**Hand-over after the customer visit: hot-melt roller laminating cell with return table**

The buyer is an integrator who equips car-interior suppliers. He wants a guarded cell that coats cut fabric and trim blanks with hot melt and brings each one back to the operator who loaded it. He takes 12 a year, each for a different hall, and must be able to fix his own equipment to it without welding.

**Work**
- Blanks up to 600 mm wide and 650 mm long, 1.5 to 45 mm thick with fixture, 10 kg at most
- 120 blanks an hour; coating at up to 25 m/min; 8 s at most from start until the blank is back
- About 100 g/m², adjustable by the operator; a dry edge of up to 10 mm is allowed

**Adhesive**
- Polyamide and reactive polyurethane, used at 150 °C, about 20 Pa·s
- The reactive grade cures in damp air
- Refilling no more than once an hour

**Site**
- Space with doors shut: 2.0 m wide, 3.3 m deep, 2.6 m high
- At most 1,200 kg, for the hall's truck
- Loading height 850 to 1,100 mm
- 400 V three-phase from a 32 A socket, 12 kW; air at 6 bar

**Safety**
- Nobody may reach a moving table unnoticed; distances to ISO 13855
- If the air fails, nothing may drop and no adhesive may stay under pressure

**Cost**
- Works cost of €60,000 each. He'll accept hand adjustment between jobs, but not within a cycle.

# The design

**1. What the blank and the melt ask**

A full blank is 0.39 m², so it takes 39 g. At 120 an hour that is 4.7 kg, or about 78 ml a minute. The table must keep pace with the roller at 417 mm/s. I size the table's drive for 80 kg: an estimated 70 kg of table plus 10 kg of work.

**2. A table that passes under the head and comes home**

The roller's axis lies 1,330 mm behind the front. The front work pins, at 262, must pass it, which takes 1,068 mm. A stroke of 1,500 also carries the table clear of the head's covers. It sets the guard's depth of 2,520.

An air cylinder can't be slaved to the roller's speed. A ball screw can, but one that long is dearer. I take a toothed belt, AT10 and 32 wide, with a roof under the head.

- **Need:** 833 mm/s in 0.2 s takes 80 × 4.2 = 340 N, plus friction.
- **Drive:** a 750 W servo with a 10:1 gearbox gives 790 N. The coupling's 45 N·m limits the peak to 45 / 0.0287 = 1,570 N, and the belt clamp holds 1,880 N.
- **Guides:** four carriages run on two size 20 rails.

Three aluminium plates of 15, 20 and 12 mm make the table. The middle one is the vacuum plenum for 100 holes of 1.5 mm. The table's top face lies at 997 mm.

**3. Height by hand, lift by air**

Raising the table would mean raising its tracks and drive too, so the head moves. Two 5 kN screw jacks on one handwheel give 1 mm a turn and lock themselves. A motor here would cost money for something done only between jobs.

The returning blank needs a quick 20 mm lift. At 1 mm a turn, doing that in 0.2 s would take 100 turns a second. Two 63 mm air cylinders between jacks and head do it instead. They push 2 × 1,870 = 3,740 N against about 220 × 9.81 = 2,160 N of head. A piloted check valve in each holds the head if the air fails.

Four 25 mm columns guide the head. The right pair runs in ball bushings and keeps it level against its drives. The left pair has oblong bronze bushes, so that the warm head can grow.

**4. Two hot rollers that stay parallel**

The application roller is 160 × 700 with 4 mm of silicone. The chromed metering roller is 120 × 700. Oil heating would need a heater unit and rotary unions, so each roller gets an 1,800 W rod. Aluminium spools lead its heat to the shell.

From cold, a roller grows 890 × 12×10⁻⁶ × 130 = 1.4 mm between the side plates. Each therefore has a fixed right bearing and a floating left one.

The metering roller's bearings sit in cast-iron slides. M12 × 1 screws set the gap, and each tick on their knobs is 0.05 mm. Springs take up the threads' play. Heat closes the gap by an estimated 0.7 mm, so the stop at 0.75 cold leaves 0.05 hot.

With a hot gap of 0.2, the melt drags with 20 Pa·s × 0.42 m/s × 0.7 m × π√(2 × 34.3 / 0.2) = 340 N, where 34.3 mm is the rollers' combined radius.

| Roller | Needs | Has |
|---|---|---|
| Application, 0.55 kW, 30:1 | 27 N·m | 75 N·m at 25 m/min |
| Metering, 0.18 kW, 100:1 | 20 N·m | 55 N·m |

**5. Melt that must not cure, drip or stay under pressure**

The tank holds about 9.4 litres to the brim and 6.9 below its dry-air inlet, enough melt for 6,900 / 78 = 88 minutes. Milling it from solid would start from about 36 kg of aluminium. A sand casting gives walls and fins in one piece, with 2° of draft.

A 63 mm air cylinder drives a 16 mm plunger over 36 mm. That is 7.2 ml a stroke, so 11 strokes a minute suffice. It stalls at 1,870 / 201 = 9.3 N/mm², or 93 bar, below the hose's 130.

At the head, that pressure pushes the needle with 46 N over its 2.5 mm seat. A spring shuts it with 56 N. Opening takes 69 N, and the air gives 90 N. Without air, the relief valve lets the hose back into the tank.

**6. A frame that the integrator can build on**

A welded steel frame would need straightening and machined rail seats. Sawn, anodised 45-series profile needs neither. Its slots take his brackets, and at 12 a year it needs no welding fixture. Polycarbonate panes of 5 mm sit in the same slots.

**7. Hoses and leads across moving joints**

The heated hose rises behind the guard, runs under the roof and drops into the head, with bends of at least R200. Its sag covers the head's 38.5 mm downward travel. A hanging conduit carries the head's power and signals. An energy chain brings air to the table's ejector. Leads on the heating rods, cartridge heaters and their sensors are silicone.

**8. Making**

- Profiles: sawn, then drilled and tapped where bolts need it.
- Table plates: 6061, laser-cut and drilled; non-stick coat on the face.
- Side plates: 20 mm steel, laser-cut, with the slide windows milled.
- Rollers: S355 tube, discs and journals, welded and then ground true. The silicone is moulded on and ground by a roller grinder.
- Valve block and manifold: milled 6061. Pump body: cast-iron bar, with its bore reamed.
- Covers and front guards: 1.5 mm DC01, laser-cut, bent, powder-coated. Cabinet: 304.
- Bought: servo, gearmotors, jacks, cylinders, rails, bearings, heaters, hose, valves, light curtain, controls.

**9. Assembly and service**

1. Bolt the lower frame; add melter, jacks and yoke.
2. Set the upper frame on; add column guides and lift cylinders.
3. Fit tracks, belt drive, table and drip trays.
4. Build the head on the bench, lower its columns into the bushes, level it on its rod nuts, then add covers.
5. Slide on both portals; build walls, doors and roof; screw in the front guards.
6. Fit controls and cabinet; wire, pipe and test every stop.

To change the application roller, take off the lids, hood and feed bar and free its bearings, drive and slip ring. It then lifts out through open slots in the side plates.

**10. Check against the brief**

| Target | Verdict |
|---|---|
| Blank 600 × 650 | Met: 700 × 730; 4 mm stays dry beside the side pins |
| 1.5 to 45 mm thick | Met: about 0.9 to 50 mm under the hot roller |
| 10 kg | Met: included in the drive's 80 kg |
| 25 m/min | Met: 30 |
| 8 s; 120 an hour | Met by calculation: 3.6 out, 1.6 + 0.8 back, 0.4 lifting, about 0.5 ramps = 6.9 s |
| 100 g/m², adjustable | To be tested |
| 150 °C, both adhesives | To be tested. Dried air protects the tank from damp, but the pool on the rollers is open: how long the reactive grade may stand there must be settled before release |
| Refill once an hour | Not shown: granules sink as they melt. Poured, they are about 60% solid, so an hour's fill takes 78 × 60 / 0.6 = 7,800 ml. The tank holds 9,400, but about 1,500 of these lie under the strainer, where melt must stay to feed the pump. The 7,900 left suffice only if the 60% is right: a poured litre of each grade must be weighed, and the tank made higher if they fall short. One 50 mm lower would leave 5,500, which last only 5,500 × 0.6 / 78 = 42 minutes |
| Space 2.0 × 3.3 × 2.6 m | Met: 1.78 m over handles, 2.98 m from button box to cabinet key, 2.34 m to tower top |
| 1,200 kg | To be weighed: the parts add up to about 1,030 |
| Loading height 850 to 1,100 mm | Met: 997 mm |
| 12 kW, 6 bar | Met: loads add up to 7.5 kW; all air drives are sized at 6 bar |
| Fixing without welding | Met: open slots |
| ISO 13855 | Not yet met: the curtain has 118 mm where 100 are asked, with fixed guards above and below it, but the lower guard's notch must still be narrowed |
| Loss of air | To be tested: check valves hold the head, and the relief valve opens |
| €60,000 | Not costed: bought parts and shop hours must be added up before release; served by bolted profile, hand adjustment and electric roller heating |

Through the curtain, a 40 ms stop asks 2,000 × 0.04 = 80 mm, and the standard's floor is 100. There are 118 to the table's nearest screw head. But the field ends at 1,576 mm and the lintel begins at 1,955, so an arm could reach over. The field also begins about 90 mm above the hatch, so a hand could pass under it and bend up over the end plate to the table. Two bent steel guards, screwed between the portal's posts from inside, close these gaps: one from 1,536 to 1,954 mm, the other from 856 to 980. Each overlaps the field by about 40 mm. The slit of 18 mm between beams and guard lets in fingers but no hand, and from its mouth the way over the lower guard to the table is still about 140 mm. The lower guard's notch for the button box's lead is 40 mm wide and 24 high, but only about 130 mm from the table, where ISO 13857 asks 200. A plate slotted for the lead must still narrow it before delivery; the model below doesn't have this plate.

Other trade-offs and open points:

- The nozzle tube has no heater and relies on the rollers' warmth. Its temperature has to be measured from a cold start; if the melt stays stiff in it, it needs a heater.
- The largest blank leaves 28 vacuum holes open, and porous fabric leaks too. Holding must be tested; a comb behind the roller peels off blanks that follow it.
- Safe refilling is still missed. It means stopping the cell and reaching about 760 mm in through the right door, to a tank whose middle lies 60 mm behind the door's opening. The melt there is at 150 °C, so a lidded filling chute must lead from the door to the tank; its slope has to be tested with both adhesives. The model below doesn't have the chute, and its release waits for it.
- Four castors of 250 kg would carry 1,000 kg together, but the parts add up to about 1,030. So the cell has none, and moves only by truck.
- The rollers have no brakes and coast after a stop. Magnetic locks would let go when the power fails, so the doors and the hatch have spring-locked ones. A timer in the safety controller lets them open only once the rollers stand; how long these coast has to be measured before it is set. Each door's lock has an escape release inside.

design.py (build123d, millimetres) builds the pieces and their assembly, and ends with product, the parts list, where each made piece names the folder of its shop programs. Its other words: bodies: what moves as one, the first standing still; joins: how the copies of a body hold; joints: a tree, each at 0 in the pose drawn; stops: copies that meet at the end of a range; couples: gears, screws, belts and cables; springs: their two ends; cables: drawn only; order: each copy with the way it comes from, and how far; show: about six seconds of the product at work; carries: the load of its use; yearly: how many are made in a year; spec: the ratings, loads, sizes and flows of such a product; drives: what moves each axis; tools: tool points with their payload; unit: two parts of one bought reducer or screw. Part 1 of 6:

FILE: design.py
"""Hot-melt roller laminating cell with return table.

x runs across with zero at the table's middle, y from the front face to the rear, z up from the floor.
"""

import functools
import math
from collections import defaultdict
from contextlib import contextmanager
from dataclasses import dataclass

from build123d import *


X, Y, Z = Vector(1, 0, 0), Vector(0, 1, 0), Vector(0, 0, 1)
SIDES = (1, -1)
SIDE_NAME, END_NAME = {1: "right", -1: "left"}, {1: "front", -1: "rear"}
ON = (Align.CENTER, Align.CENTER, Align.MIN)
UNDER = (Align.CENTER, Align.CENTER, Align.MAX)

# Metric screws
PITCH = {3: 0.5, 4: 0.7, 5: 0.8, 6: 1, 8: 1.25, 10: 1.5, 12: 1.75, 14: 2, 16: 2, 20: 2.5}
CLEAR = {3: 3.4, 4: 4.5, 5: 5.5, 6: 6.6, 8: 9, 10: 11, 12: 13.5, 16: 17.5}
CAP_HEAD = {3: (5.5, 2.5), 4: (7, 3), 5: (8.5, 4), 6: (10, 5), 8: (13, 6), 10: (16, 8), 12: (18, 10), 14: (21, 12)}  # diameter, key
BUTTON_HEAD = {4: (7.6, 2.5), 5: (9.5, 3), 6: (10.5, 4), 8: (14, 5)}
LOCK_WASHER = {8: (13, 8.4, 1.2), 10: (16, 10.5, 1.5)}  # outside, bore, thickness
HEAVY_WASHER, FLANGE_WASHER = (21, 8.4, 4), (28, 15, 2.5)
PORTS, SPOT_FACE = {10: (1, 9, 14, 1), 12: (1.5, 12.5, 16, 1.5), 16: (1.5, 12.5, 20, 1.5)}, 0.5  # DIN 3852: pitch, depth; DIN 7603 ring: outside, thickness
CLINCH_HOLE = 6.4
LUG_T, LUG_END = 1, (26.5, 0, 3.3)
LEAD_IN, PRESS = 0.5, 0.02
EDGE_BREAK = 0.25  # on cut edges that a hand meets

# Slotted profile, 45 series with slot 10
UNIT = 45
HALF = UNIT / 2
BIG = 2 * UNIT
SLOT_W, SLOT_LIP, SLOT_ROOM, SLOT_DEEP, SLOT_FLOOR = 10, 4.5, 20, 12.5, 14
SKIN, EDGE_R = 2.2, 3
CORE_D, CORE_TAP, FOOT_CORE_D, FOOT_TAP = 6.8, 26, 14, 50
CAP_T = 4

# Guard
LENGTH, BOTTOM, TOP = 2520, 120, 2000
MIDDLE = LENGTH / 2
WALL_X = {1: 990, -1: -700}  # outer faces
OPENING = 930
PORTAL_X = OPENING / 2 + UNIT
BAY_X = OPENING / 2 + BIG
BAY_W = {side: abs(WALL_X[side]) - BIG - BAY_X for side in SIDES}
CLEAR_H = TOP - BOTTOM - 2 * BIG
MID_Z = (TOP + BOTTOM) / 2
SIDE_BAY = 645
MULLION_Y = BIG + SIDE_BAY + HALF
DOOR_GAP = 5
DOOR_W = LENGTH - 2 * (MULLION_Y + HALF + DOOR_GAP)
DOOR_H = CLEAR_H - 2 * DOOR_GAP
HINGE_PITCH, HINGE_OUT, HINGE_LEAF = 720, 9, 6
HANDLE_PITCH = 120
DOOR_HINGE_Y = MIDDLE + (DOOR_W + DOOR_GAP) / 2
DOOR_LOCK_Z, LOCK_SCREWS = MID_Z, [(0, side * 18) for side in SIDES]
ROOF_RAIL_X, ROOF_RAIL_Z, ROOF_BAR_Y = OPENING / 2 - HALF, 1780, 1550
LAMP_D, LAMP_L, LAMP_CAP, LAMP_RISE, LAMP_PITCH, LAMP_Y = 40, 720, 100, 30, 745, 1800
PANE_T, PANE_IN, PANE_CORNER, GASKET_LIP = 5, 10, 21, 3
FOOT_D, FOOT_H, FOOT_STUD = 120, 20, 160
FOOT_PLATE = (190, 150, 15)
FOOT_PLATE_PITCH = 110

# Table frame
FRAME_X = OPENING / 2 - UNIT
FRAME_IN = FRAME_X - UNIT
FRAME_TOP = 850
BEAM_L = LENGTH - 2 * BIG
LOW_Z, HIGH_Z = BOTTOM + UNIT, FRAME_TOP - UNIT
DECK = BOTTOM + BIG
LEG_Y = (1145, 2095)
HEAD_Y = 1285
SHELF_BEAM_Y = (525, LEG_Y[0])
MELTER_BEAM_Y = (1680, 2000)
UPPER_CROSS_Y = (BIG + UNIT, HEAD_Y, LENGTH - BIG - UNIT)
SHELF, SHELF_HOLE, SHELF_PITCH = (740, 610, 2), 25, 55
SHELF_SCREWS = [(a * (SHELF[0] - BIG) / 2, b * (SHELF_BEAM_Y[1] - SHELF_BEAM_Y[0] - UNIT) / 2) for a in SIDES for b in SIDES]
HATCH_W = 2 * (FRAME_IN - DOOR_GAP)
HATCH_Z0, HATCH_Z1 = BOTTOM + DOOR_GAP, FRAME_TOP
HATCH_Z = (HATCH_Z0 + HATCH_Z1) / 2
HATCH_HINGES, HATCH_HINGE_X = 335, DOOR_GAP / 2 - FRAME_IN
DUCT_W, DUCT_H, LEG_DUCT_L, LEG_DUCT_Z, LONG_DUCT_L = 60, 35, 440, 505, 600
BEAM_DUCT_Y, FLOOR_DUCT_Y = 620, 1690

# Table and its drive
TRACK_X = FRAME_IN + HALF
TRACK_Z = FRAME_TOP + UNIT
TRACK_BOLTS = (150, 830, 1510, 2190)
END_PLATE_T, END_PLATE_DROP = 8, 12
END_PLATE_SCREWS = [(a * TRACK_X, UNIT + b * HALF) for a in SIDES for b in SIDES]
STROKE, OVERRUN = 1500, 5
TABLE_W, TABLE_Z, TABLE_REAR = 780, 950, 995  # the rear edge is 20 short of the cabinet when the buffers touch
CARRIAGE_Y, CARRIAGE_T = 110, 15
PALLET_Y, PALLET_T = 195, 20
FACE_Y, FACE_T = 250, 12
TABLE_TOP = TABLE_Z + CARRIAGE_T + PALLET_T + FACE_T
TABLE_SCREWS = [(side * 370, y) for side in SIDES for y in (280, 625, 970)]
PLENUM, PLENUM_Y, PLENUM_LINK = (300, 330), (445, 805), 30
VACUUM_HOLE, VACUUM_GRID = 1.5, (65, 70, 5, 5)  # over each quarter of the plenum
WORK_PIN, WORK_PIN_PROUD, WORK_PINS = (6, 10), 0.8, [(-357, 400), (-357, 850), (-250, 262), (150, 262)]
EJECTOR, EJECTOR_Y, EJECTOR_PITCH, EJECTOR_PORT = (60, 150, 40), 415, 100, 20
CHAIN_X, CHAIN_D, CHAIN_END_Y, CHAIN_END = -200, 16, 1130, (24, 50, 20)
PALLET_DOG, PALLET_DOG_X = (12, 6.4, 15), -70
EDGE_STOP_X, EDGE_STOP_PITCH, EDGE_STOP_T = (-330, -45, 330), 30, 5
RAIL_L, RAIL_PITCH, RAIL_H, RAIL_SEAT, GUIDE_H = 2060, 60, 17.5, 9, 30  # size 20 profile rail
RAIL_HOLES = RAIL_L // RAIL_PITCH + 1
RAIL_SCREWS = [(k - RAIL_HOLES // 2) * RAIL_PITCH for k in range(0, RAIL_HOLES, 2)]
RAIL_Z = TRACK_Z + HALF
HANGER, HANGER_Y, RUNNER_PITCH = (25, 540, 55), 510, 460
HANGER_X = FRAME_IN - GUIDE_H - HANGER[0] / 2
HANGER_SCREWS = (-170, 0, 170)
RUNNER_HOLES = [(a * 18, b * 16) for a in SIDES for b in SIDES]
BUFFER_D, BUFFER_L, BUFFER_BLOCK = 30, 20, (60, 20, 80)
BUFFER_Z = RAIL_Z - 13
BELT_PITCH, BELT_W, BELT_BACK, BELT_TOOTH, PULLEY_TEETH, PULLEY_R = 10, 32, 2, 2.5, 18, 27.7  # AT10
IDLER_Y, PULLEY_Y, PULLEY_Z = 140, UPPER_CROSS_Y[2], 901
PULLEY_BASE_T, PULLEY_BASE_X, TENSION_X = 10, (-60, -90), 14
CHEEK, CHEEK_IN, CHEEK_SCREW_Y, CHEEK_SINK = (20, 90, 80), 24, 36, 6.5
CHEEK_OUT = CHEEK_IN + CHEEK[0]
SHAFT_D, BEARING_D, BEARING_W, DRIVE_END = 20, 47, 14, 70  # bearing 6204
CHEEK_HOLE, PULLEY_KEYSEAT = 41, (28, 6, 3.5)  # length, width and depth to DIN 6885
BELL_L, SERVO_D, SERVO_PCD, SERVO_PILOT = 65, 80, 70, 60  # planetary gearbox, size 80
BELL_BORE, BELL_WALL, BELL_SPIGOT, BELL_HOLE, BELL_KEY_D, BELL_KEY_Z = 54, 3, 3, 24, 16, 13
CLAMP_W, CLAMP_L, CLAMP_JAW_T, JAW_GROOVE = 70, 160, 12, (7.1, 2.6)
CLAMP_TONGUE, CLAMP_RISER = 5, (55, 85)
CLAMP_Z = PULLEY_Z + PULLEY_R + BELT_BACK
CLAMP_SCREWS = [(side * 25, y) for side in SIDES for y in (-65, -25, 25, 65)]
CLAMP_MOUNT = [(sum(CLAMP_RISER) / 2, b * 60) for b in SIDES]
TRAY_IN, TRAY_L, TRAY_H, TRAY_PITCH = 45, 360, 35, 240
BELT_ROOF, RAIL_ROOF = [(-TRAY_IN, 88.5), (50, 93.5)], [(-20, 0), (15, 0), (48, 5)]
TRAVEL_SWITCH_Y = (260, 320, 2260)

# Head lift
JACK_X, JACK_Z, JACK_H, WORM_Y, WORM_END, WORM_D = 520, 395, 62, 25, 62, 12  # screw jack 5 kN
JACK_HOLES = [(a * 26, y) for a in SIDES for y in (-21, 39)]
JACK_PLATE_T, SUPPORT_X, SUPPORT_H, SUPPORT_PITCH = 15, 615, 60, 40
SUPPORT_T, TURNS_PIN, TURNS_PIN_D, TURNS_SCREW = 20, 22, 6, 34.5  # the height counter
WORM_Z = JACK_Z + JACK_H / 2
LINK_D, LINK_SOCKET, PIN_D = 20, 24, 4
HANDWHEEL_D, HANDWHEEL_X, HANDWHEEL_BORE, HANDWHEEL_HUB, HANDWHEEL_PIN = 150, 665, 14, 24, 8
HEIGHT_RANGE = (-18.5, 31.5)  # fully down, the hot roller clears the table and its work pins
QUICK_LIFT = 20
YOKE = (1120, 80, 20)
YOKE_TOP = FRAME_TOP - BIG - HEIGHT_RANGE[1]
AIR_SQUARE, AIR_BODY, AIR_NOSE, AIR_THREAD = 75, 121, 37, 32  # ISO 15552 cylinder, bore 63
AIR_HOLES = [(a * 28.25, b * 28.25) for a in SIDES for b in SIDES]
AIR_CAP, AIR_PILOT, AIR_PORT = 40.5, 45, (16.66, 1.337)  # port G3/8
LIFT_THREAD, ROD_NUT_T, LEVELLING = 45, 8, 2  # a nut under each foot bar sets the roller parallel to the table
FOOT_BAR = (100, 330, 20)
FOOT_BAR_Z = YOKE_TOP + AIR_BODY + AIR_NOSE + 2 * QUICK_LIFT + LEVELLING + ROD_NUT_T
FOOT_BAR_SCREWS = (-100, 0, 100)
COLUMN_D, COLUMN_L, COLUMN_Y = 25, 405, 135
BUSH_D, BALL_BUSH_L = 35, 40  # linear ball bushing KH2540
BUSH_SEAT, BUSH_FLANGE, BUSH_OBLONG = 21.5, (39, 3.5), (27.1, 25.1)  # the warm head grows by 0.7 to the left
GUIDE_BLOCK = (80, 100, 130)  # it rises over the beam, inside the head's cover
GUIDE_ENDS = {1: GUIDE_BLOCK[2] - UNIT, -1: -UNIT}
GUIDE_SCREWS = [(35, HALF), (-35, -HALF)]

# Rollers
ROLL_Z, ROLL_FACE = 1117, 700
APPLY_Y, APPLY_D, COVER_RUBBER = 1330, 160, 4
METER_D, SHELL_WALL = 120, 10
GAP, GAP_RANGE = 0.9, (0.75, 3)  # cold; heat takes up 0.7, which leaves 0.2 to work with and 0.05 at the stop
METER_Y = APPLY_Y - (APPLY_D + METER_D) / 2 - GAP
DISC_T, DISC_SET_IN = 20, 8
SPOOLS, SPOOL_L, SPOOL_RIM, SPOOL_HUB, SPOOL_PLAY = 8, 80.3, 32, 40, 0.2  # the play, across and along, closes as the aluminium warms
ROD_D, ROD_L = 16, 890  # the rod grows by 2.3, and has 17 of room
JOURNAL_X = ROLL_FACE / 2 - DISC_SET_IN - DISC_T
JOURNAL_D, COLLAR_D, DRIVE_D, HEATER_BORE = 40, 48, 25, 17.5
PLATE_X, PLATE_T = 445, 20
PLATE_IN, PLATE_OUT = PLATE_X - PLATE_T / 2, PLATE_X + PLATE_T / 2
PLATE_Y0, PLATE_Y1, PLATE_Z0, PLATE_Z1, PLATE_STEP = 1025, 1540, 905, 1195, 1030
WINDOW_Y, WINDOW_H, RELIEF_D, RELIEF_IN = 1062, 100, 22, 5
SLIDE_T, SLIDE_H, SLIDE_FRONT, SLIDE_REAR, SLIDE_PLAY = 40, 114, 115, 55, 0.1
SELF_ALIGN_D, SELF_ALIGN_W, SLIDE_HOLE = 80, 18, 70  # bearing 1208
FLANGE_UNIT, FLANGE_BOLTS, FLANGE_HOLE, FLANGE_T, GRUB_D, GRUB_Z = 130, 102, 16, 16, 8, 43  # bearing unit UCF208
GEARBOX_X, GEARBOX_W, GEARBOX_PCD, WORM_CENTRES = 640, 92, 85, 50  # worm gearbox, size 50
ARM_T, ARM_Y, ARM_Z, ARM_POST_D, ARM_FLOAT = 6, 100, -30, 25, 2
ARM_X = GEARBOX_X - GEARBOX_W / 2 - ARM_T
JOURNAL_END = GEARBOX_X + GEARBOX_W / 2 - 0.5
HEATER_END = ARM_X - 3
TIE = (1445, 1175)
STRIPPER_Y, STRIPPER_Z, STRIPPER_BAR, STRIPPER_PITCH = 1445, 1060, (30, 20), 16
COMB_W, COMB_BACK, COMB_TAB, COMB_SCREWS = 680, 30, (30, 20), (-300, -100, 100, 300)
FINGERS, FINGER_W, FINGER_PITCH, FINGER_REACH = 13, 12, 55, 69  # the tips stand 0.7 off the hot rubber
SLIDE_TIE, TIE_FLOAT, TIE_SHOULDER = (-75, 33), 1, 12
GAP_SPRING, GAP_SPRING_Z, GAP_POCKET = (12, 2, 4.5, 22), 28, (13, 17)  # outside, wire, coils, free length: 175 N each
BRIDGE_L, BRIDGE_PITCH, KNOB_D, KNOB_L, KNOB_TICKS, GAP_SHANK = 150, 128, 50, 28, 20, 10
GAP_SHANK_PLAY, GAP_LOCK_L = 0.05, 10
GAP_COLLAR = METER_Y + GAP - GAP_RANGE[1] - SLIDE_FRONT - WINDOW_Y

# Adhesive feed
TOP_BAR_Y, TOP_BAR_W, TOP_BAR_T = 1242, 40, 20
BLOCK_X, BLOCK_Y, BLOCK = 400, 1261, (44, 76, 55)
BLOCK_TOP = PLATE_Z1 - TOP_BAR_T
BLOCK_SCREWS = [(side * 12, -29) for side in SIDES]
DAM_T, DAM_H, DAM_PINS, DAM_PIN_D, DAM_PIN_SEAT = 10, 75, [(-27, -38), (3, -38)], 6, 14
DAM_DROP, DAM_SLOT, DAM_NOTCH = 1.5, (7.6, 6.2), 14  # hot PTFE outgrows its holder by 0.6 upward and 0.5 between the pins
SPRING_L = BLOCK_X - BLOCK[0] / 2 - ROLL_FACE / 2 - DAM_T
INLET_Y, SEAT_Z, CHANNEL_Z, CHANNEL_D, PLUG_TAP, NEEDLE_D = 22, -24, -28, 5, 7.5, 8
NOZZLE_Y, NOZZLE_Z, NOZZLE_D, NOZZLE_BORE, NOZZLE_L = -6, -10, 12, 7, 782
NOZZLE_SEAT_D, NOZZLE_SEAT, NOZZLE_REST = 11.5, 16, (12.5, 13)
JETS, JET_D = 7, 0.8
SEAT_D, NEEDLE_GROOVE, NEEDLE_SPACER = 2.5, 25, 15  # the stalled pump puts 46 N on the needle
NEEDLE_POCKET, SEAL_LEAD_IN = (14, 11), (1.5, 20, 0.5)  # diameter, depth; length, angle and edge radius to ISO 3601-2
NEEDLE_SPRING, NEEDLE_SPRING_L = (12, 1.4, 9, 41), 23  # outside, wire, coils, free length: 56 N shut, 69 N open
VALVE_HEATER_D, VALVE_HEATER_TAB, VALVE_HEATER_HEAD, VALVE_HEATERS = 6.5, 10, 7, [(-10, -47), (4, -47)]
VALVE_SENSOR, TAB_T = (-13, BLOCK[1] / 2, -18), 1.5
NEEDLE_STROKE, NEEDLE_AIR, NEEDLE_AIR_HOLES = 5, (29, 40), [(9, 9), (-9, -9)]  # compact cylinder 16 x 5
NEEDLE_LIFT = NEEDLE_STROKE - 1  # the needle seats before the piston reaches its end
PROBE_X, PROBE_Y, PROBE_L, PROBE_SLOT = -40, 1244, 44, (76, 24)  # its tip keeps a pool of 145 ml, 7 under the notch in the dam
HOOD_SCREW_X = 250

# Head covers
SHEET, BEND_R = 1.5, 1.5
COVER_L, COVER_Z0, COVER_Z1 = 570, 825, 1210
COVER_X = {1: 795, -1: 630}
COVER_IN, COVER_RETURN, HOOD_Z0 = 360, 85, 1085
COVER_STEPS = [(425, 1045), (470, 900)]
COVER_POSTS = [(1045, 925), (1045, 1010), (1515, 925), (1515, 1172)]
LID_SKIRT, LID_SCREW_Z, LID_SCREW_IN = 40, 1185, 25
HAND_HOLE, HAND_HOLE_Y = (120, 56, 15), 1038  # in each lid, over the gap knob
COUNTER_Y, COUNTER_Z, COUNTER = 1275, 985, (84, 32)
VENT, VENT_Z = (350, 3), (1068, 1087, 1106)
WALL_TIES, FRONT_TIES = [(1200, 1150), (1370, 1150)], [(375, 1150), (440, 1040), (440, 940), (730, 900)]  # screws of the cable tie mounts
SIGHT_HOLE, SIGHT_X, SIGHT_Z = 12, 265, 1177
JUNCTION, JUNCTION_Y, JUNCTION_Z = (60, 150, 130), 1290, 825

# Melter
MELTER_X, MELTER_Y, MELTER_BASE, MELTER_BOX_Y = 230, 1860, (240, 410, 5), 1815
MANIFOLD, HEATER_T, MELTER_LEG = (120, 340, 50), 20, 15
MANIFOLD_TOP = DECK + MELTER_BASE[2] + MELTER_LEG + HEATER_T + MANIFOLD[2]
MELTER_LEGS = [(a * 45, b * 120) for a in SIDES for b in SIDES]
TANK_HEATER_D, TANK_HEATER_L, TANK_HEATER_TAB, TANK_HEATER_HEAD, MELTER_HEATERS = 12.5, 80, 15, 3, (-100, -20, 60)
MELTER_EARTH = (MANIFOLD[0] / 2, 0, -15)
TANK, TANK_Y, TANK_WALL, TANK_FLOOR, DRAFT = (200, 240, 240), -60, 8, 22, 2  # high enough for an hour's granules, which pour at about 60% solid
FIN_X, FIN_T, FIN_H, FIN_L = (-60, -20, 20, 60), 8, 40, 140
TANK_SCREWS = [(a * 40, b * 85) for a in SIDES for b in SIDES]
TANK_PAD, TANK_PAD_H, TANK_THREAD = 20, 12, 22  # a pad on the floor closes each screw's hole
OUTLET_Y, PUMP_Y, PORT_D, PASSAGE_Z, BALL_D = 30, 125, 10, -25, 12
PUMP_H, PUMP_BORE, PUMP_STROKE, PUMP_PILLAR, PUMP_OUT_Z, PUMP_PIN_Z = 90, 16, 36, 110, 25, 15
PUMP_SCREWS, STOP_PIN, STOP_PIN_DEEP = [(a * 20, b * 26) for a in SIDES for b in SIDES], (5, 40), 50
PILLARS, PILLAR_D, PILLAR_SPIGOT, MOTOR_FLANGE_T = [(a * 48, b * 24) for a in SIDES for b in SIDES], 16, (13, 4), 15
BALL_SEAT, GALLERY_X, GALLERY_D = (18, 8), -36, 6
CAVITY = [(14.5, 30), (10, 40), (GALLERY_D, 60)]  # for a cartridge valve M16 x 1.5: chamber, seat of its nose, passage
LAGGING_T, LID_PAD_T, TANK_LID_H, KNOB_STEM = 15, 10, 20, 50
BAIL_D, BAIL_W, BAIL_H, BAIL_R = 4, 160, 165, 12
DRY_AIR_Z = 190
AIR_PLATE, AIR_PLATE_X, AIR_PLATE_Z = (200, 170, 5), 180, 715
AIR_PLATE_SCREWS, AIR_UNIT_SCREWS = [(side * 80, HIGH_Z - HALF - AIR_PLATE_Z) for side in SIDES], [(side * 20, 25) for side in SIDES]

# Controls
PANEL_Z0, PANEL_Z1, PANEL_DEEP, PANEL_BACK_Y = 1275, 1610, 120, 108
PANEL_X = BAY_X + BAY_W[1] / 2
PANEL_Z = (PANEL_Z0 + PANEL_Z1) / 2
PANEL_W, PANEL_H, PANEL_SCREW_X = BAY_W[1] - 2, PANEL_Z1 - PANEL_Z0, 140
PANEL_GROMMET = (-100, 120)
PANEL_TIES = [(side * 158, 0) for side in SIDES]
SCREEN, SCREEN_CUT, SCREEN_GLASS, SCREEN_Z = (214, 158), (198, 142), (160, 104), 1490
BUTTON_HOLE, BUTTON_PITCH, BUTTON_Z = 22.3, 52, 1354  # IEC 60947-5-1, 22 mm
BOX, BOX_X, BOX_Y, BOX_Z, BOX_TILT, BOX_SCREW_X = (200, 80, 90), 475, -70, 826, 20, 85
CURTAIN_X, CURTAIN_T, CLIP_Z = PORTAL_X - HALF, 36, (1680, 1950)
GUARD_Z0, GUARD_L, GUARD_OUT, GUARD_PITCH, CURTAIN_PITCH = 935, 645, 45, 300, 600
CURTAIN_FIELD = 636  # it begins level with the top of the end plate
FRONT_GUARD_D, FRONT_GUARDS = 35, {"Upper front guard": (1536, 1954, 160), "Lower front guard": (856, 980, 60)}  # bottom, top, screw pitch; each overlaps the field by 40
TOWER_X, TOWER_D, TOWER_BASE, TOWER_PITCH, TIER, TIER_LENS = 610, 70, 75, 86, 65, 44
HOSE_D, HOSE_HANGER_Y = 36, 1520
HOSE_BEND = 200  # least radius of a heated hose DN8

# Cabinet
CABINET_W, CABINET_D, CABINET_H, CABINET_Z, CABINET_RIM = 1040, 300, 1800, 1030, 25
CABINET_BOLTS = [(a * CURTAIN_X, b * 780) for a in SIDES for b in SIDES]
BACKPLATE, BACKPLATE_Z, STANDOFF = (860, 1000, 2), 300, 20
BACKPLATE_SCREWS = [(a * 410, b * 480) for a in SIDES for b in SIDES]
DIN_L, DIN_Z, DIN_SCREW_X = 760, (330, 50, -400), (-370, 370)
GLAND_X, GLAND_Z = {"switches": -280, "signals": -80, "heaters": 80, "servo": 180, "motors": 280}, -440
GLAND_D, GLAND_HOLE, GROMMET_HOLE, MAINS_D = 40, 40.2, 35, 18
DOOR_EARTH_X, FRAME_EARTH_Y, PLATE_EARTH = -465, 1620, (1480, 1010)
BOARD, BOARD_AT, BOARD_PITCH, BOARD_STANDOFF = (120, 80, 1.6), (-250, -180), (110, 70), 10
HEATER_ZONES = 5  # tank, hose, valve and both rollers
BOARD_TERMINALS = {"supply": (35, -1), "sensors": (-20, -1), "relays": (0, 1)}  # x, and the edge that each stands on
MAINS_X, SWITCH_Y, SWITCH_Z, FAN_Z, FAN_CUT = 300, 210, 280, (-600, 650), 124
CABINET_HINGE, CABINET_HINGE_Z, CAM_LOCK_X = (-CABINET_W / 2 - 9, LENGTH + CABINET_D), 700, 466  # the tongue lies 6 behind the rim

PROFILE_ALLOY, ALUMINIUM, STEEL, TUBE_STEEL = "aluminium 6063-T6", "aluminium 6061-T6", "mild steel S235", "structural steel S355"
SHAFT_STEEL, SHEET_STEEL, STAINLESS, IRON = "steel C45", "steel DC01", "stainless steel 304", "cast iron"
WHITE, GREEN, BLACK, ANODISED = "#f1f0ec paint", "#5f7a45 paint", "black paint", "anodised aluminium"


# ---------------------------------------------------------------- parts list

PIECES = {}


def made(name, material, finish, **more):
    """Enters a piece that the shop makes in the parts list."""
    PIECES[name] = {"folder": name.lower().replace(" ", "_"), "material": material, "finish": finish, **more}
    return functools.cache


def bought(name, sold_as, material=None, finish=None, grams=None, **more):
    """Enters a standard part, or one part of a bought unit."""
    known = {"material": material, "finish": finish, "grams": grams}
    PIECES[name] = {"bought": sold_as, **{key: value for key, value in known.items() if value}, **more}
    return functools.cache


def thread(d, start, end, male=False, pitch=None):
    return {"male": male, "d": d, "pitch": pitch or PITCH[d], "from": list(start), "to": list(end)}


# ---------------------------------------------------------------- features


def at(point, z=Z, x=None):
    """The place at a point, with its z and x along the given directions."""
    return Location(Plane(point, x_dir=x or (Y if abs(z.X) > 0.9 else X), z_dir=z))


def square(pitch):
    return [(a * pitch / 2, b * pitch / 2) for a in SIDES for b in SIDES]


def bolt_circle(diameter):
    return square(diameter / math.sqrt(2))


def holes(points, face, d, depth=None):
    with Locations([at(point, face) for point in points]):
        Hole(d / 2, depth)


def taps(points, face, m, depth=None, pitch=None):
    """Tapped holes; a blind one is drilled three pitches deeper."""
    holes(points, face, m, depth)
    if depth:
        pitch = pitch or PITCH[m]
        holes(points, face, round(m - pitch + 0.01, 1), depth + 3 * pitch)


def port(point, face, m):
    """A port for adhesive, with a spot face for its copper ring."""
    pitch, depth, ring, _ = PORTS[m]
    taps([point], face, m, depth, pitch)
    holes([point], face, ring + 2, SPOT_FACE)


def block(xs, ys, zs, mode=Mode.ADD):
    with Locations((min(xs), min(ys), min(zs))):
        Box(*(abs(b - a) for a, b in (xs, ys, zs)), align=Align.MIN, mode=mode)


def boss(d, start, end, axis=Z, through=(0, 0, 0), mode=Mode.ADD):
    with Locations(at(Vector(through) + axis * min(start, end), axis)):
        Cylinder(d / 2, abs(end - start), align=ON, mode=mode)


def outline(points):
    return Face(Wire.make_polygon(points))


def turned(points, mode=Mode.ADD):
    """Revolves a half section of (radius, z) about z."""
    revolve(Plane.XZ * outline(points), Axis.Z, mode=mode)


def stepped(start, *steps, bore=0):
    """Half section of a shaft from its (diameter, end) steps, with a lead-in at each end."""
    points, z = [], start
    for d, end in steps:
        points += [(d / 2, z), (d / 2, end)]
        z = end
    first, last = points[0][0], points[-1][0]
    return [(bore / 2, start), (first - LEAD_IN, start), (first, start + LEAD_IN), *points[1:-1], (last, z - LEAD_IN), (last - LEAD_IN, z), (bore / 2, z)]


def folded(points, t=SHEET, r=BEND_R):
    """Section of a bent sheet: the metal lies to the left of the line through the points."""
    line = [Vector(point) for point in points]
    left = [Z.cross(b - a).normalized() for a, b in zip(line, line[1:])]
    other = [p + (a + b) * (t / (1 + a.dot(b))) for p, a, b in zip(line, [left[0], *left], [*left, left[-1]])]
    face = outline(line + other[::-1])
    for k in range(1, len(line) - 1):
        radii = (r + t, r) if left[k - 1].cross(left[k]).Z > 0 else (r, r + t)
        for corner, radius in zip((line[k], other[k]), radii):
            face = face.fillet_2d(radius, [face.vertices().sort_by_distance(corner)[0]])
    return face


def pan(w, d, h):
    """A tray with four flanges that rise from z = 0, its corners relieved."""
    relief = BEND_R + 2 * SHEET
    for plane, across, along in ((Plane.XZ, w, d), (Plane.YZ, d, w)):
        extrude(plane * folded([(-across / 2, h), (-across / 2, 0), (across / 2, 0), (across / 2, h)]), along / 2 - relief, both=True)


def break_edges(part, size):
    """Chamfers every square outside edge; size 0 leaves the blank as it is cut."""
    normals = defaultdict(list)
    for face in part.faces():
        for edge in face.edges():
            normals[edge].append(face.normal_at(edge @ 0.5))
    if size:
        chamfer([edge for edge, ways in normals.items() if ways[0].cross(ways[-1]).dot(edge % 0.5) > 0.99], size)


def tube(d, bore, length):
    with BuildPart() as part:
        Cylinder(d / 2, length, align=ON)
        Hole(bore / 2)
    return part.part


def coil(spring, fitted):
    outside, wire, *_ = spring
    return tube(outside, outside - 2 * wire, fitted)


def stay(d, length, first, second):
    """A round bar with a tapped hole in each end."""
    with BuildPart() as part:
        Cylinder(d / 2, length, align=ON)
        taps([(0, 0, 0)], -Z, first, 2.2 * first)
        taps([(0, 0, length)], Z, second, 2.2 * second)
    return part.part


def keyseat(d, z, length, width, depth):
    """Cuts the seat of a DIN 6885 key in the +x side of a shaft."""
    with BuildSketch(Plane((d / 2 - depth, 0, z), x_dir=Z, z_dir=X)) as seat:
        SlotOverall(length, width)
    extrude(seat.sketch, depth, mode=Mode.SUBTRACT)


def parallel_key(length, width, height):
    with BuildPart() as part:
        with BuildSketch():
            SlotOverall(length, width)
        extrude(amount=height)
    return part.part


def o_ring(bore, cord):
    with BuildPart() as part:
        Torus((bore + cord) / 2, cord / 2)
    return part.part


# ---------------------------------------------------------------- fasteners


def hex_socket(key, top, depth):
    with BuildSketch(Plane.XY.offset(top)) as socket:
        RegularPolygon(key / 2, 6, major_radius=False)
    extrude(socket.sketch, -depth, mode=Mode.SUBTRACT)


def hexagon(flats, start, end):
    with BuildSketch(Plane.XY.offset(start)) as nut:
        RegularPolygon(flats / 2, 6, major_radius=False)
    extrude(nut.sketch, end - start)


def shank(m, length):
    return [(0, -length), (m / 2 - 0.6, -length), (m / 2, 0.6 - length)]


def make_cap_screw(m, length):
    head, key = CAP_HEAD[m]
    with BuildPart() as part:
        turned([*shank(m, length), (m / 2, 0), (head / 2, 0), (head / 2, m), (0, m)])
        hex_socket(key, m, m / 2)
    return part.part


def make_button_screw(m, length):
    (head, key), high = BUTTON_HEAD[m], 0.55 * m
    with BuildPart() as part:
        turned([*shank(m, length), (m / 2, 0), (head / 2, 0), (head / 2, 0.15 * high), (0.45 * head, 0.4 * high), (0.22 * head, high), (0, high)])
        hex_socket(key, high, 0.6 * high)
    return part.part


def make_countersunk_screw(m, length):
    with BuildPart() as part:
        turned([*shank(m, length), (m / 2, -0.62 * m), (1.12 * m, 0), (0, 0)])
        hex_socket(round(0.62 * m), 0, 0.44 * m)
    return part.part


@bought("Set screw", "ISO4026 M6x6")
def make_set_screw():
    with BuildPart() as part:
        turned([*shank(6, 6), (3, 0), (0, 0)])
        hex_socket(3, 0, 2.3)
    return part.part


@bought("Lock nut", "ISO4032 M16")
def make_lock_nut():
    with BuildPart() as part:
        hexagon(24, 0, 14.8)
        Hole(8)
    return part.part


@bought("Rod nut", "ISO4035 M16x1.5")
def make_rod_nut():
    with BuildPart() as part:
        hexagon(24, 0, ROD_NUT_T)
        Hole(8)
    return part.part


@bought("Lock washer M8", "ribbed lock washer M8, 8.4 x 13 x 1.2", "spring steel", "blackened steel", 0.7)
@bought("Lock washer M10", "ribbed lock washer M10, 10.5 x 16 x 1.5", "spring steel", "blackened steel", 1.3)
def make_lock_washer(m):
    return tube(*LOCK_WASHER[m])


@bought("Heavy washer", "heavy washer DIN 7349 M8, 8.4 x 21 x 4", "steel", "zinc steel", 9)
def make_heavy_washer():
    return tube(*HEAVY_WASHER)


@bought("Flange washer", "ISO7089 M14")
def make_flange_washer():
    return tube(*FLANGE_WASHER)


def shoulder_screw(d, length, m, threaded):
    """Its origin lies in the face of the shoulder that seats."""
    head, high = d + 6, m - 1
    with BuildPart() as part:
        turned([*shank(m, threaded), (m / 2, 0), (d / 2 - 0.01, 0), (d / 2 - 0.01, length), (head / 2, length), (head / 2, length + high), (0, length + high)])
        hex_socket(d / 2, length + high, m / 2)
    return part.part


@bought("Arm screw", "shoulder screw 10 x 10, M8, ISO 7379, 12.9", "steel", "blackened steel", 21, threads=[thread(8, (0, 0, 0), (0, 0, -13), True)])
def make_arm_screw():
    return shoulder_screw(10, ARM_T + 2 * ARM_FLOAT, 8, 13)


@bought("Tie screw", "shoulder screw 12 x 40, M10, ISO 7379, 12.9", "steel", "blackened steel", 61, threads=[thread(10, (0, 0, 0), (0, 0, -16), True)])
def make_tie_screw():
    return shoulder_screw(TIE_SHOULDER, SLIDE_T, 10, 16)


def thumb_screw(m, length, high):
    with BuildPart() as part:
        turned([*shank(m, length), (m / 2, 0), (m, 0), (m, high - m + 1), (2 * m, high - m + 1), (2 * m, high), (0, high)])
    return part.part


@bought("Sealing ring M10", "flat sealing ring DIN 7603 10 x 14 x 1, copper, for M10", "copper, annealed", "copper", 0.64)
@bought("Sealing ring M12", "flat sealing ring DIN 7603 12 x 16 x 1.5, copper, for M12", "copper, annealed", "copper", 1.12)
@bought("Sealing ring M16", "flat sealing ring DIN 7603 16 x 20 x 1.5, copper, for M16", "copper, annealed", "copper", 1.44)
def make_sealing_ring(m):
    *_, outside, thickness = PORTS[m]
    return tube(outside, m + 0.2, thickness)


@bought("Tie mount", "screw-on cable tie mount with brass thread M5", "PA6", "black plastic", 4, threads=[thread(5, (0, 0, 0), (0, 0, 8))])
def make_tie_mount():
    with BuildPart() as part:
        Box(14, 24, 8, align=ON)
        Hole(2.5)
        with Locations([(0, side * 8, 4) for side in SIDES]):
            Box(14, 2, 5, mode=Mode.SUBTRACT)
    return part.part


@bought("Earth nut", "ISO4032 M6")
def make_earth_nut():
    with BuildPart() as part:
        hexagon(10, 0, 5.2)
        Hole(3)
    return part.part


@bought("Earth lug", "tubular cable lug 6 mm2, hole M6, tinned copper", "copper", "tin", 2)
def make_earth_lug():
    with BuildPart() as part:
        boss(12, 0, LUG_T)
        block((0, 14), (-2.5, 2.5), (0, LUG_T))
        boss(6.4, 12, LUG_END[0], X, (0, 0, LUG_END[2]))
        Hole(3.2)
    return part.part


@bought("Clinch nut", "CLINCH M5")
def make_clinch_nut():
    with BuildPart() as part:
        boss(8.7, 0, 2)
        boss(CLINCH_HOLE, -0.9, 0)
        Hole(2.5)
    return part.part


@bought("Hammer nut M6", "hammer nut for profile 45, slot 10, M6, steel", "mild steel", "zinc steel", 8, threads=[thread(6, (0, 0, 2.5), (0, 0, -6))])
@bought("Hammer nut M8", "hammer nut for profile 45, slot 10, M8, steel", "mild steel", "zinc steel", 6.6, threads=[thread(8, (0, 0, 2.5), (0, 0, -6))])
def make_hammer_nut(m):
    with BuildPart() as part:
        for length, height in ((19.5, -6), (9.8, 2.5)):
            with BuildSketch() as plan:
                Rectangle(9.8, length)
                fillet([v for v in plan.vertices() if v.X * v.Y > 0], 4.4)  # two round corners let it turn one way
            extrude(amount=height)
        extrude(Plane.YZ * outline([(-10, 3), (-10, -3.25), (-7.25, -6), (7.25, -6), (10, -3.25), (10, 3)]), 5, both=True, mode=Mode.INTERSECT)
        Hole(m / 2)
    return part.part


@bought("Spring pin 4x20", "slotted spring pin ISO 8752 4 x 20", "spring steel", "blackened steel", 1.3)
@bought("Spring pin 4x30", "slotted spring pin ISO 8752 4 x 30", "spring steel", "blackened steel", 2)
def make_spring_pin(length):
    with BuildPart() as part:
        Cylinder(PIN_D / 2, length)
        Hole(1.2)
        block((0, PIN_D), (-0.2, 0.2), (-length, length), Mode.SUBTRACT)
    return part.part


@bought("Grommet", "push-in rubber grommet for a 35 mm hole, 35 x 28, 1.5 mm panel", "rubber", "black rubber", 6, flexible=True)
def make_grommet():
    """Its tapered lip is pushed through the sheet."""
    neck = GROMMET_HOLE / 2
    with BuildPart() as part:
        turned([(14, -2.5), (21, -2.5), (21, 0), (neck, 0), (neck, SHEET), (neck + 0.8, SHEET), (neck - 1, SHEET + 3), (14, SHEET + 3)])
    return part.part


# ---------------------------------------------------------------- slotted profiles


def slot_lines(width):
    return (0,) if width == UNIT else (-HALF, HALF)


@functools.cache
def profile_section(w, h, closed=False):
    """Section of the 45 x 45, 45 x 90 or 90 x 90 extrusion; a closed one has no slot in its -x face."""
    knee = SLOT_DEEP - (SLOT_ROOM - SLOT_FLOOR) / 2
    slot = [(SLOT_W / 2, 1), (SLOT_W / 2, -SLOT_LIP), (SLOT_ROOM / 2, -SLOT_LIP), (SLOT_ROOM / 2, -knee), (SLOT_FLOOR / 2, -SLOT_DEEP)]
    neck, belly, corner = HALF - SLOT_ROOM / 2 - SKIN, HALF - SLOT_FLOOR / 2, 7.3

    def both_halves(half):
        return outline([(-x, y) for x, y in half] + half[::-1])

    with BuildSketch() as section:
        RectangleRounded(w, h, EDGE_R)
        for turn, across, deep in ((0, w, h), (90, h, w), (180, w, h), (270, h, w)):
            for line in () if closed and turn == 90 else slot_lines(across):
                add(Rot(0, 0, turn) * Pos(line, deep / 2) * both_halves(slot), mode=Mode.SUBTRACT)
            if across == BIG:
                inner = [(belly, belly + 2), (7.5, 9.5), (4, 11.5)] if deep == BIG else [(belly, 0)]
                hollow = [(neck, deep / 2 - SKIN), (neck, deep / 2 - 10.4), (belly, deep / 2 - 15.6), *inner]
                add(Rot(0, 0, turn) * both_halves(hollow), mode=Mode.SUBTRACT)
        with GridLocations(w - 2 * SKIN - corner, h - 2 * SKIN - corner, 2, 2):
            Rectangle(corner, corner, mode=Mode.SUBTRACT)
        with Locations([(x, y) for x in slot_lines(w) for y in slot_lines(h)]):
            Circle(CORE_D / 2, mode=Mode.SUBTRACT)
        if w == h == BIG:
            Circle(FOOT_CORE_D / 2, mode=Mode.SUBTRACT)
    return section.sketch


@dataclass
class Strut:
    """A length of profile that starts on a plane. A bolt is (face of its head, distance along, offset across)."""

    plane: Plane
    w: float
    h: float
    length: float
    bolts: tuple = ()
    tapped: bool = True
    closed: bool = False

    def bolt_holes(self):
        """For each bolt: where it enters, that face's direction, and the thickness that it crosses."""
        for face, along, across in self.bolts:
            wide = abs(face.dot(self.plane.x_dir)) > 0.5
            thick, sideways = (self.w, self.plane.y_dir) if wide else (self.h, self.plane.x_dir)
            yield self.plane.z_dir * along + sideways * across + face * (thick / 2), face, thick

    def cores(self, along):
        return [self.plane.from_local_coords((x, y, along)) for x in slot_lines(self.w) for y in slot_lines(self.h)]


def diagonal(face, along):
    return [(face, along - HALF, -HALF), (face, along + HALF, HALF)]


def abreast(face, along):
    return [(face, along, -HALF), (face, along, HALF)]


def from_both_ends(length, *distances):
    return [along for distance in distances for along in (distance, length - distance)]


def long_beam(side, level):
    """A beam of the table frame: level 1 above, -1 below."""
    upright = LEG_Y if level > 0 else (*LEG_Y, HEAD_Y)
    crossing = UPPER_CROSS_Y if level > 0 else (*SHELF_BEAM_Y, *MELTER_BEAM_Y)
    bolts = [bolt for y in upright for bolt in abreast(Z * level, y - BIG - HALF)]
    bolts += [bolt for y in crossing for bolt in abreast(X * side, y - BIG + (HALF if y < MIDDLE else -HALF))]
    return Strut(Plane.ZX, BIG, BIG, BEAM_L, bolts)


PORTAL_H, FRAME_H = TOP - BOTTOM, FRAME_TOP - BOTTOM
PORTAL_BOLTS = abreast(X, PORTAL_H - HALF) + abreast(-X, PORTAL_H - UNIT - HALF) + abreast(-X, UNIT + HALF)
PANEL_BAR_Z = (PANEL_Z0 - HALF, PANEL_Z1 + HALF)
WALL_BOLTS = [bolt for y in from_both_ends(LENGTH, HALF) for bolt in abreast(X, y)]
WALL_BOLTS += [bolt for y in from_both_ends(LENGTH, UNIT + HALF) for bolt in abreast(-Z, y)]
WALL_BOLTS += [(-Z, y, HALF) for y in from_both_ends(LENGTH, MULLION_Y)]
FRAME_TIES = from_both_ends(FRAME_H, 160)
FRAME_POST_BOLTS = diagonal(-Y, UNIT) + diagonal(-Y, FRAME_H - UNIT) + [(-X, z, HALF) for z in FRAME_TIES]
HATCH_STILE_L = HATCH_Z1 - HATCH_Z0 - UNIT
STRUTS = {
    "Wall rail": Strut(Plane.ZX, BIG, BIG, LENGTH, WALL_BOLTS, False),
    "Corner post": Strut(Plane.XY, BIG, BIG, CLEAR_H),
    "Panel corner post": Strut(Plane.XY, BIG, BIG, CLEAR_H, [(X, z - DECK, -HALF) for z in PANEL_BAR_Z]),
    "Mullion": Strut(Plane.XY, UNIT, UNIT, CLEAR_H),
    "Portal post": Strut(Plane.XY, BIG, BIG, PORTAL_H, PORTAL_BOLTS, False),
    "Panel portal post": Strut(Plane.XY, BIG, BIG, PORTAL_H, PORTAL_BOLTS + [(-X, z - BOTTOM, -HALF) for z in PANEL_BAR_Z], False),
    "Lintel": Strut(Plane.YZ, BIG, UNIT, OPENING),
    "Long stub": Strut(Plane.YZ, BIG, BIG, BAY_W[1]),
    "Short stub": Strut(Plane.YZ, BIG, BIG, BAY_W[-1]),
    "Panel bar": Strut(Plane.YZ, UNIT, UNIT, BAY_W[1]),
    "Roof rail": Strut(Plane.ZX, UNIT, UNIT, LENGTH - BIG, tapped=False),
    "Roof bar": Strut(Plane.YZ, UNIT, UNIT, 2 * ROOF_RAIL_X - UNIT, tapped=False),
    "Chain rest": Strut(Plane.ZX, UNIT, UNIT, HEAD_Y - UPPER_CROSS_Y[0] - BIG, tapped=False),
    "Door stile": Strut(Plane.XY, UNIT, UNIT, DOOR_H, [(Y, z, 0) for z in from_both_ends(DOOR_H, HALF)], False),
    "Door rail": Strut(Plane.ZX, UNIT, UNIT, DOOR_W - BIG),
    "Hatch stile": Strut(Plane.XY, UNIT, UNIT, HATCH_STILE_L, [(X, HALF, 0)]),
    "Hatch rail": Strut(Plane.YZ, UNIT, UNIT, HATCH_W - BIG),
    "Warning rail": Strut(Plane.YZ, UNIT, UNIT, HATCH_W, [(Z, x, 0) for x in from_both_ends(HATCH_W, HALF)], False, True),
    "Frame post": Strut(Plane.XY, BIG, BIG, FRAME_H, FRAME_POST_BOLTS, False),
    "Right lower beam": long_beam(1, -1),
    "Left lower beam": long_beam(-1, -1),
    "Right upper beam": long_beam(1, 1),
    "Left upper beam": long_beam(-1, 1),
    "Cross beam": Strut(Plane.YZ, BIG, BIG, 2 * FRAME_IN),
    "Frame leg": Strut(Plane.XY, BIG, BIG, FRAME_H - 2 * BIG),
    "Jack pedestal": Strut(Plane.XY, BIG, BIG, JACK_Z - JACK_PLATE_T - DECK),
    "Track": Strut(Plane.ZX, BIG, UNIT, BEAM_L, [(Z, y, 0) for y in TRACK_BOLTS]),
}


def tapped_ends(bar):
    """The ends whose cores take bolts; an end that a bolt crosses stays plain."""
    ends = ((0, -bar.plane.z_dir), (bar.length, bar.plane.z_dir)) if bar.tapped else ()
    return [(end, face) for end, face in ends if all(abs(along - end) > UNIT for _, along, _ in bar.bolts)]


@functools.cache
def portal_length():
    """Neither a cap nor another strut covers the ends of a portal post: their edges are broken, inside and out."""
    with BuildPart() as part:
        extrude(profile_section(BIG, BIG), PORTAL_H, dir=Z)
        chamfer(part.faces().filter_by(Plane.XY).edges(), EDGE_BREAK)
    return part.part


def strut(name, foot=False, sawn=None):
    bar = STRUTS[name]
    with BuildPart() as part:
        if sawn:
            add(sawn)
        else:
            extrude(bar.plane * profile_section(bar.w, bar.h, bar.closed), bar.length, dir=bar.plane.z_dir)
        for end, face in tapped_ends(bar):
            holes(bar.cores(end), face, 8, CORE_TAP)
        if foot:
            holes([(0, 0, 0)], -Z, 16, FOOT_TAP)
        if bar.bolts:  # the head passes the lips and bears on the slot's floor
            with Locations([at(point, face) for point, face, _ in bar.bolt_holes()]):
                CounterBoreHole(CLEAR[8] / 2, SLOT_FLOOR / 2, SLOT_LIP + 1, BIG)
    return part.part


@made("Wall rail", PROFILE_ALLOY, ANODISED)
def make_wall_rail():
    return strut("Wall rail")


@made("Corner post", PROFILE_ALLOY, ANODISED)
def make_corner_post():
    return strut("Corner post")


@made("Panel corner post", PROFILE_ALLOY, ANODISED)
def make_panel_corner_post():
    return strut("Panel corner post")


@made("Mullion", PROFILE_ALLOY, ANODISED)
def make_mullion():
    return strut("Mullion")


@made("Portal post", PROFILE_ALLOY, ANODISED)
def make_portal_post():
    return strut("Portal post", foot=True, sawn=portal_length())


@made("Panel portal post", PROFILE_ALLOY, ANODISED)
def make_panel_portal_post():
    return strut("Panel portal post", foot=True, sawn=portal_length())


@made("Lintel", PROFILE_ALLOY, ANODISED)
def make_lintel():
    return strut("Lintel")


@made("Long stub", PROFILE_ALLOY, ANODISED)
def make_long_stub():
    return strut("Long stub")


@made("Short stub", PROFILE_ALLOY, ANODISED)
def make_short_stub():
    return strut("Short stub")


@made("Panel bar", PROFILE_ALLOY, ANODISED)
def make_panel_bar():
    return strut("Panel bar")


@made("Roof rail", PROFILE_ALLOY, ANODISED)
def make_roof_rail():
    return strut("Roof rail")


@made("Roof bar", PROFILE_ALLOY, ANODISED)
def make_roof_bar():
    return strut("Roof bar")


@made("Chain rest", PROFILE_ALLOY, ANODISED)
def make_chain_rest():
    return strut("Chain rest")


@made("Door stile", PROFILE_ALLOY, ANODISED)
def make_door_stile():
    return strut("Door stile")


@made("Door rail", PROFILE_ALLOY, ANODISED)
def make_door_rail():
    return strut("Door rail")


@made("Hatch stile", PROFILE_ALLOY, ANODISED)
def make_hatch_stile():
    return strut("Hatch stile")


@made("Hatch rail", PROFILE_ALLOY, ANODISED)
def make_hatch_rail():
    return strut("Hatch rail")


@made("Warning rail", PROFILE_ALLOY, "#e8c81c paint")
def make_warning_rail():
    return strut("Warning rail")


@made("Frame post", PROFILE_ALLOY, ANODISED)
def make_frame_post():
    return strut("Frame post")


@made("Right lower beam", PROFILE_ALLOY, ANODISED)
def make_right_lower_beam():
    return strut("Right lower beam")


@made("Left lower beam", PROFILE_ALLOY, ANODISED)
def make_left_lower_beam():
    return strut("Left lower beam")


@made("Right upper beam", PROFILE_ALLOY, ANODISED)
def make_right_upper_beam():
    return strut("Right upper beam")


@made("Left upper beam", PROFILE_ALLOY, ANODISED)
def make_left_upper_beam():
    return strut("Left upper beam")

@made("Cross beam", PROFILE_ALLOY, ANODISED)
def make_cross_beam():
    return strut("Cross beam")


@made("Frame leg", PROFILE_ALLOY, ANODISED)
def make_frame_leg():
    return strut("Frame leg")


@made("Jack pedestal", PROFILE_ALLOY, ANODISED)
def make_jack_pedestal():
    return strut("Jack pedestal")


@made("Track", PROFILE_ALLOY, ANODISED)
def make_track():
    return strut("Track")


def end_cap(size):
    with BuildPart() as part:
        with BuildSketch():
            RectangleRounded(size, size, EDGE_R)
        extrude(amount=CAP_T)
        with Locations([(x, y) for x in slot_lines(size) for y in slot_lines(size)]):
            Cylinder(CORE_D / 2 + 0.04, 10, align=UNDER)
    return part.part


@bought("Large cap", "profile end cap 90 x 90", "PA6", "black plastic", 38)
def make_large_cap():
    return end_cap(BIG)


@bought("Small cap", "profile end cap 45 x 45", "PA6", "black plastic", 9)
def make_small_cap():
    return end_cap(UNIT)


@bought("Gusset", "die-cast profile bracket 43 x 43", "aluminium", "#55565a paint", 70)
def make_gusset():
    leg, wall = 43, 6
    with BuildPart() as part:
        extrude(Plane.XZ * outline([(0, 0), (leg, 0), (leg, wall), (wall, leg), (0, leg)]), leg / 2, both=True)
        block((wall, leg), (-17, 17), (wall, leg), Mode.SUBTRACT)
        holes([(HALF, 0, 0)], Z, CLEAR[8])
        holes([(0, 0, HALF)], X, CLEAR[8])
    return part.part


# ---------------------------------------------------------------- glazing

OPENINGS = {
    "Wall": (SIDE_BAY, CLEAR_H),
    "Door": (DOOR_W - BIG, DOOR_H - BIG),
    "Hatch": (HATCH_W - BIG, HATCH_Z1 - HATCH_Z0 - BIG),
    "Lower": (BAY_W[1], PANEL_Z0 - UNIT - DECK),
    "Upper": (BAY_W[1], TOP - BIG - PANEL_Z1 - UNIT),
    "Rear": (BAY_W[1], CLEAR_H),
    "Narrow": (BAY_W[-1], CLEAR_H),
}
HOSE_X, HOSE_Z = BAY_X + 40, 1715  # where the hose leaves the guard


def glazed_outline(w, h, reach):
    """An opening grown into the slots, with its corners cut clear of the profiles' ends."""
    with BuildSketch() as shape:
        Rectangle(w + 2 * reach, h + 2 * reach)
        chamfer(shape.vertices(), PANE_CORNER + 2 * (reach - PANE_IN))
    return shape.sketch


def pane(opening):
    with BuildPart() as part:
        extrude(glazed_outline(*OPENINGS[opening], PANE_IN), PANE_T / 2, both=True)
        if opening == "Rear":
            holes([(HOSE_X - PANEL_X, HOSE_Z - MID_Z, 0)], Z, HOSE_D + 14)
    return part.part


def make_gasket(opening):
    w, h = OPENINGS[opening]
    with BuildPart() as part:
        extrude(glazed_outline(w, h, SLOT_DEEP), SLOT_W / 2, both=True)
        extrude(glazed_outline(w, h, PANE_IN), PANE_T / 2, both=True, mode=Mode.SUBTRACT)
        Box(w - 2 * GASKET_LIP, h - 2 * GASKET_LIP, SLOT_W, mode=Mode.SUBTRACT)
    return part.part


@made("Wall pane", "PC", "clear")
def make_wall_pane():
    return pane("Wall")


@made("Door pane", "PC", "clear")
def make_door_pane():
    return pane("Door")


@made("Hatch pane", "PC", "clear")
def make_hatch_pane():
    return pane("Hatch")


@made("Lower pane", "PC", "clear")
def make_lower_pane():
    return pane("Lower")


@made("Upper pane", "PC", "clear")
def make_upper_pane():
    return pane("Upper")


@made("Rear pane", "PC", "clear")
def make_rear_pane():
    return pane("Rear")


@made("Narrow pane", "PC", "clear")
def make_narrow_pane():
    return pane("Narrow")


for opening, size in OPENINGS.items():
    bought(f"{opening} gasket", f"panel gasket for slot 10 and 5 mm panes, {2 * sum(size):.0f} cut from the roll", "rubber EPDM", "black rubber", round(0.16 * sum(size)), flexible=True)


# ---------------------------------------------------------------- door fittings

HINGE_SCREW = (UNIT + DOOR_GAP) / 2
HINGE = "die-cast profile hinge 45/45"


def hinge_leaf(side, knuckles):
    block((side * 9, side * 40), (-30, 30), (0, HINGE_LEAF))
    for y0, y1 in knuckles:
        boss(16, y0, y1, Y, (0, 0, HINGE_OUT))
        block((0, side * 12), (y0, y1), (2, HINGE_OUT))
    for y in (-24, 18):  # lugs that stand in the slot
        block((side * HINGE_SCREW - 4.9, side * HINGE_SCREW + 4.9), (y, y + 6), (-2, 0))
    holes([(side * HINGE_SCREW, 0, 0)], Z, CLEAR[8])


@bought("Hinge frame leaf", HINGE, "zinc", "chrome", 110)
def make_hinge_frame_leaf():
    with BuildPart() as part:
        hinge_leaf(1, [(-30, -14), (14, 30)])
        boss(8, -30, 30, Y, (0, 0, HINGE_OUT))
    return part.part


@bought("Hinge door leaf", HINGE, "zinc", "chrome", 90)
def make_hinge_door_leaf():
    with BuildPart() as part:
        hinge_leaf(-1, [(-13.95, 13.95)])
        holes([(0, 0, HINGE_OUT)], Y, 8.1)
    return part.part


@bought("Handle", "bridge handle 120, M8", "PA6-GF30", "black plastic", 60)
def make_handle():
    with BuildPart() as part:
        with BuildSketch(Plane.XZ):
            RectangleRounded(HANDLE_PITCH + 22, 2 * UNIT, 26)
            RectangleRounded(HANDLE_PITCH - 22, 62, 12, mode=Mode.SUBTRACT)
            split(bisect_by=Plane.ZX)
        extrude(amount=11, both=True)
        fillet(part.edges().filter_by(Plane.XZ).filter_by(lambda edge: edge.center().Z > 1), 3)
        for side in SIDES:
            holes([(side * HANDLE_PITCH / 2, 0, 0)], Z, CLEAR[8])
            boss(14, 10, UNIT, Z, (side * HANDLE_PITCH / 2, 0, 0), Mode.SUBTRACT)
    return part.part


@bought("Door lock", "spring-locked guard lock for a coded tongue, with escape release, opened by a 24 V solenoid, 1000 N", "aluminium", "black plastic", 380)
def make_door_lock():
    """The tongue's slot leaves room for the door's swing."""
    tongue = UNIT + DOOR_GAP
    with BuildPart() as part:
        block((-18, 72), (-30, 30), (0, 25))
        block((HALF + 2, 72), (-30, 30), (0, 4), Mode.SUBTRACT)
        block((tongue - 6, tongue + 6), (9, 27), (0, 17), Mode.SUBTRACT)
        boss(16, 25, 35, Z, (tongue, -18, 0))  # escape release
        holes(LOCK_SCREWS, Z, CLEAR[6])
    return part.part


@bought("Hatch lock", "spring-locked guard lock for a coded tongue, side fixing, opened by a 24 V solenoid, 1000 N", "aluminium", "black plastic", 300)
def make_hatch_lock():
    tongue = HALF + DOOR_GAP
    with BuildPart() as part:
        Box(UNIT - 8, 60, 40, align=ON)
        block((-HALF, -5.5), (9, 27), (tongue - 6, tongue + 6), Mode.SUBTRACT)
        holes(LOCK_SCREWS, Z, CLEAR[6])
    return part.part


@bought("Lock target", "coded tongue on a plate, for a spring-locked guard lock", "mild steel", "zinc steel", 75)
def make_lock_target():
    with BuildPart() as part:
        Box(40, 60, 4, align=ON)
        block((-3, 3), (12, 24), (4, 15))
        with Locations((0, 0, 4)):
            CounterSinkHole(CLEAR[6] / 2, 6.72, counter_sink_angle=90)
    return part.part


# ---------------------------------------------------------------- feet, shelf, ducts

FOOT = "levelling foot M16 x 125, base 120, 1500 kg"


@bought("Foot base", FOOT, "PA6-GF30", "black plastic", 170)
def make_foot_base():
    with BuildPart() as part:
        turned([(0, 0), (FOOT_D / 2, 0), (FOOT_D / 2, 7), (FOOT_D / 2 - 4, 11), (18, FOOT_H), (7, FOOT_H), (7, 8), (0, 8)])
    return part.part


@bought("Foot stud", FOOT, "mild steel", "zinc steel", 250, threads=[thread(16, (0, 0, 35), (0, 0, FOOT_STUD), True)])
def make_foot_stud():
    with BuildPart() as part:
        boss(14, 8, 26)
        hexagon(17, 26, 35)
        boss(16, 35, FOOT_STUD)
    return part.part


@made("Foot plate", STEEL, BLACK, threads=[thread(16, (BIG, 0, 0), (BIG, 0, -FOOT_PLATE[2]))])
def make_foot_plate(edge=EDGE_BREAK):
    with BuildPart() as part:
        block((-UNIT, FOOT_PLATE[0] - UNIT), (-FOOT_PLATE[1] / 2, FOOT_PLATE[1] / 2), (-FOOT_PLATE[2], 0))
        fillet(part.edges().filter_by(Axis.Z), 10)
        break_edges(part, edge)
        holes([(-HALF, side * FOOT_PLATE_PITCH / 2, 0) for side in SIDES], Z, CLEAR[8])
        taps([(BIG, 0, 0)], Z, 16)
    return part.part


@made("Shelf", STAINLESS, "stainless steel")
def make_shelf(edge=EDGE_BREAK):
    with BuildPart() as part:
        with BuildSketch():
            RectangleRounded(*SHELF[:2], 5)
            with GridLocations(SHELF_PITCH, SHELF_PITCH, 13, 9):
                Circle(SHELF_HOLE / 2, mode=Mode.SUBTRACT)
        extrude(amount=SHELF[2])
        break_edges(part, edge)
        holes(SHELF_SCREWS, Z, CLEAR[6])
    return part.part


def duct(length):
    with BuildPart() as part:
        Box(length, DUCT_W, DUCT_H, align=ON)
        fillet(part.edges().filter_by(Axis.X).group_by(Axis.Z)[-1], 3)
        block((-length, length), (2 - DUCT_W / 2, DUCT_W / 2 - 2), (2, DUCT_H - 2), Mode.SUBTRACT)
        with Locations([(side * (length / 2 - UNIT), 0, DUCT_H) for side in SIDES]):
            CounterBoreHole(CLEAR[6] / 2, 6, 5)
    return part.part


@bought("Leg duct", "cable duct 60 x 35, 440 long", "PVC", "#27486b plastic", 220)
def make_leg_duct():
    return duct(LEG_DUCT_L)
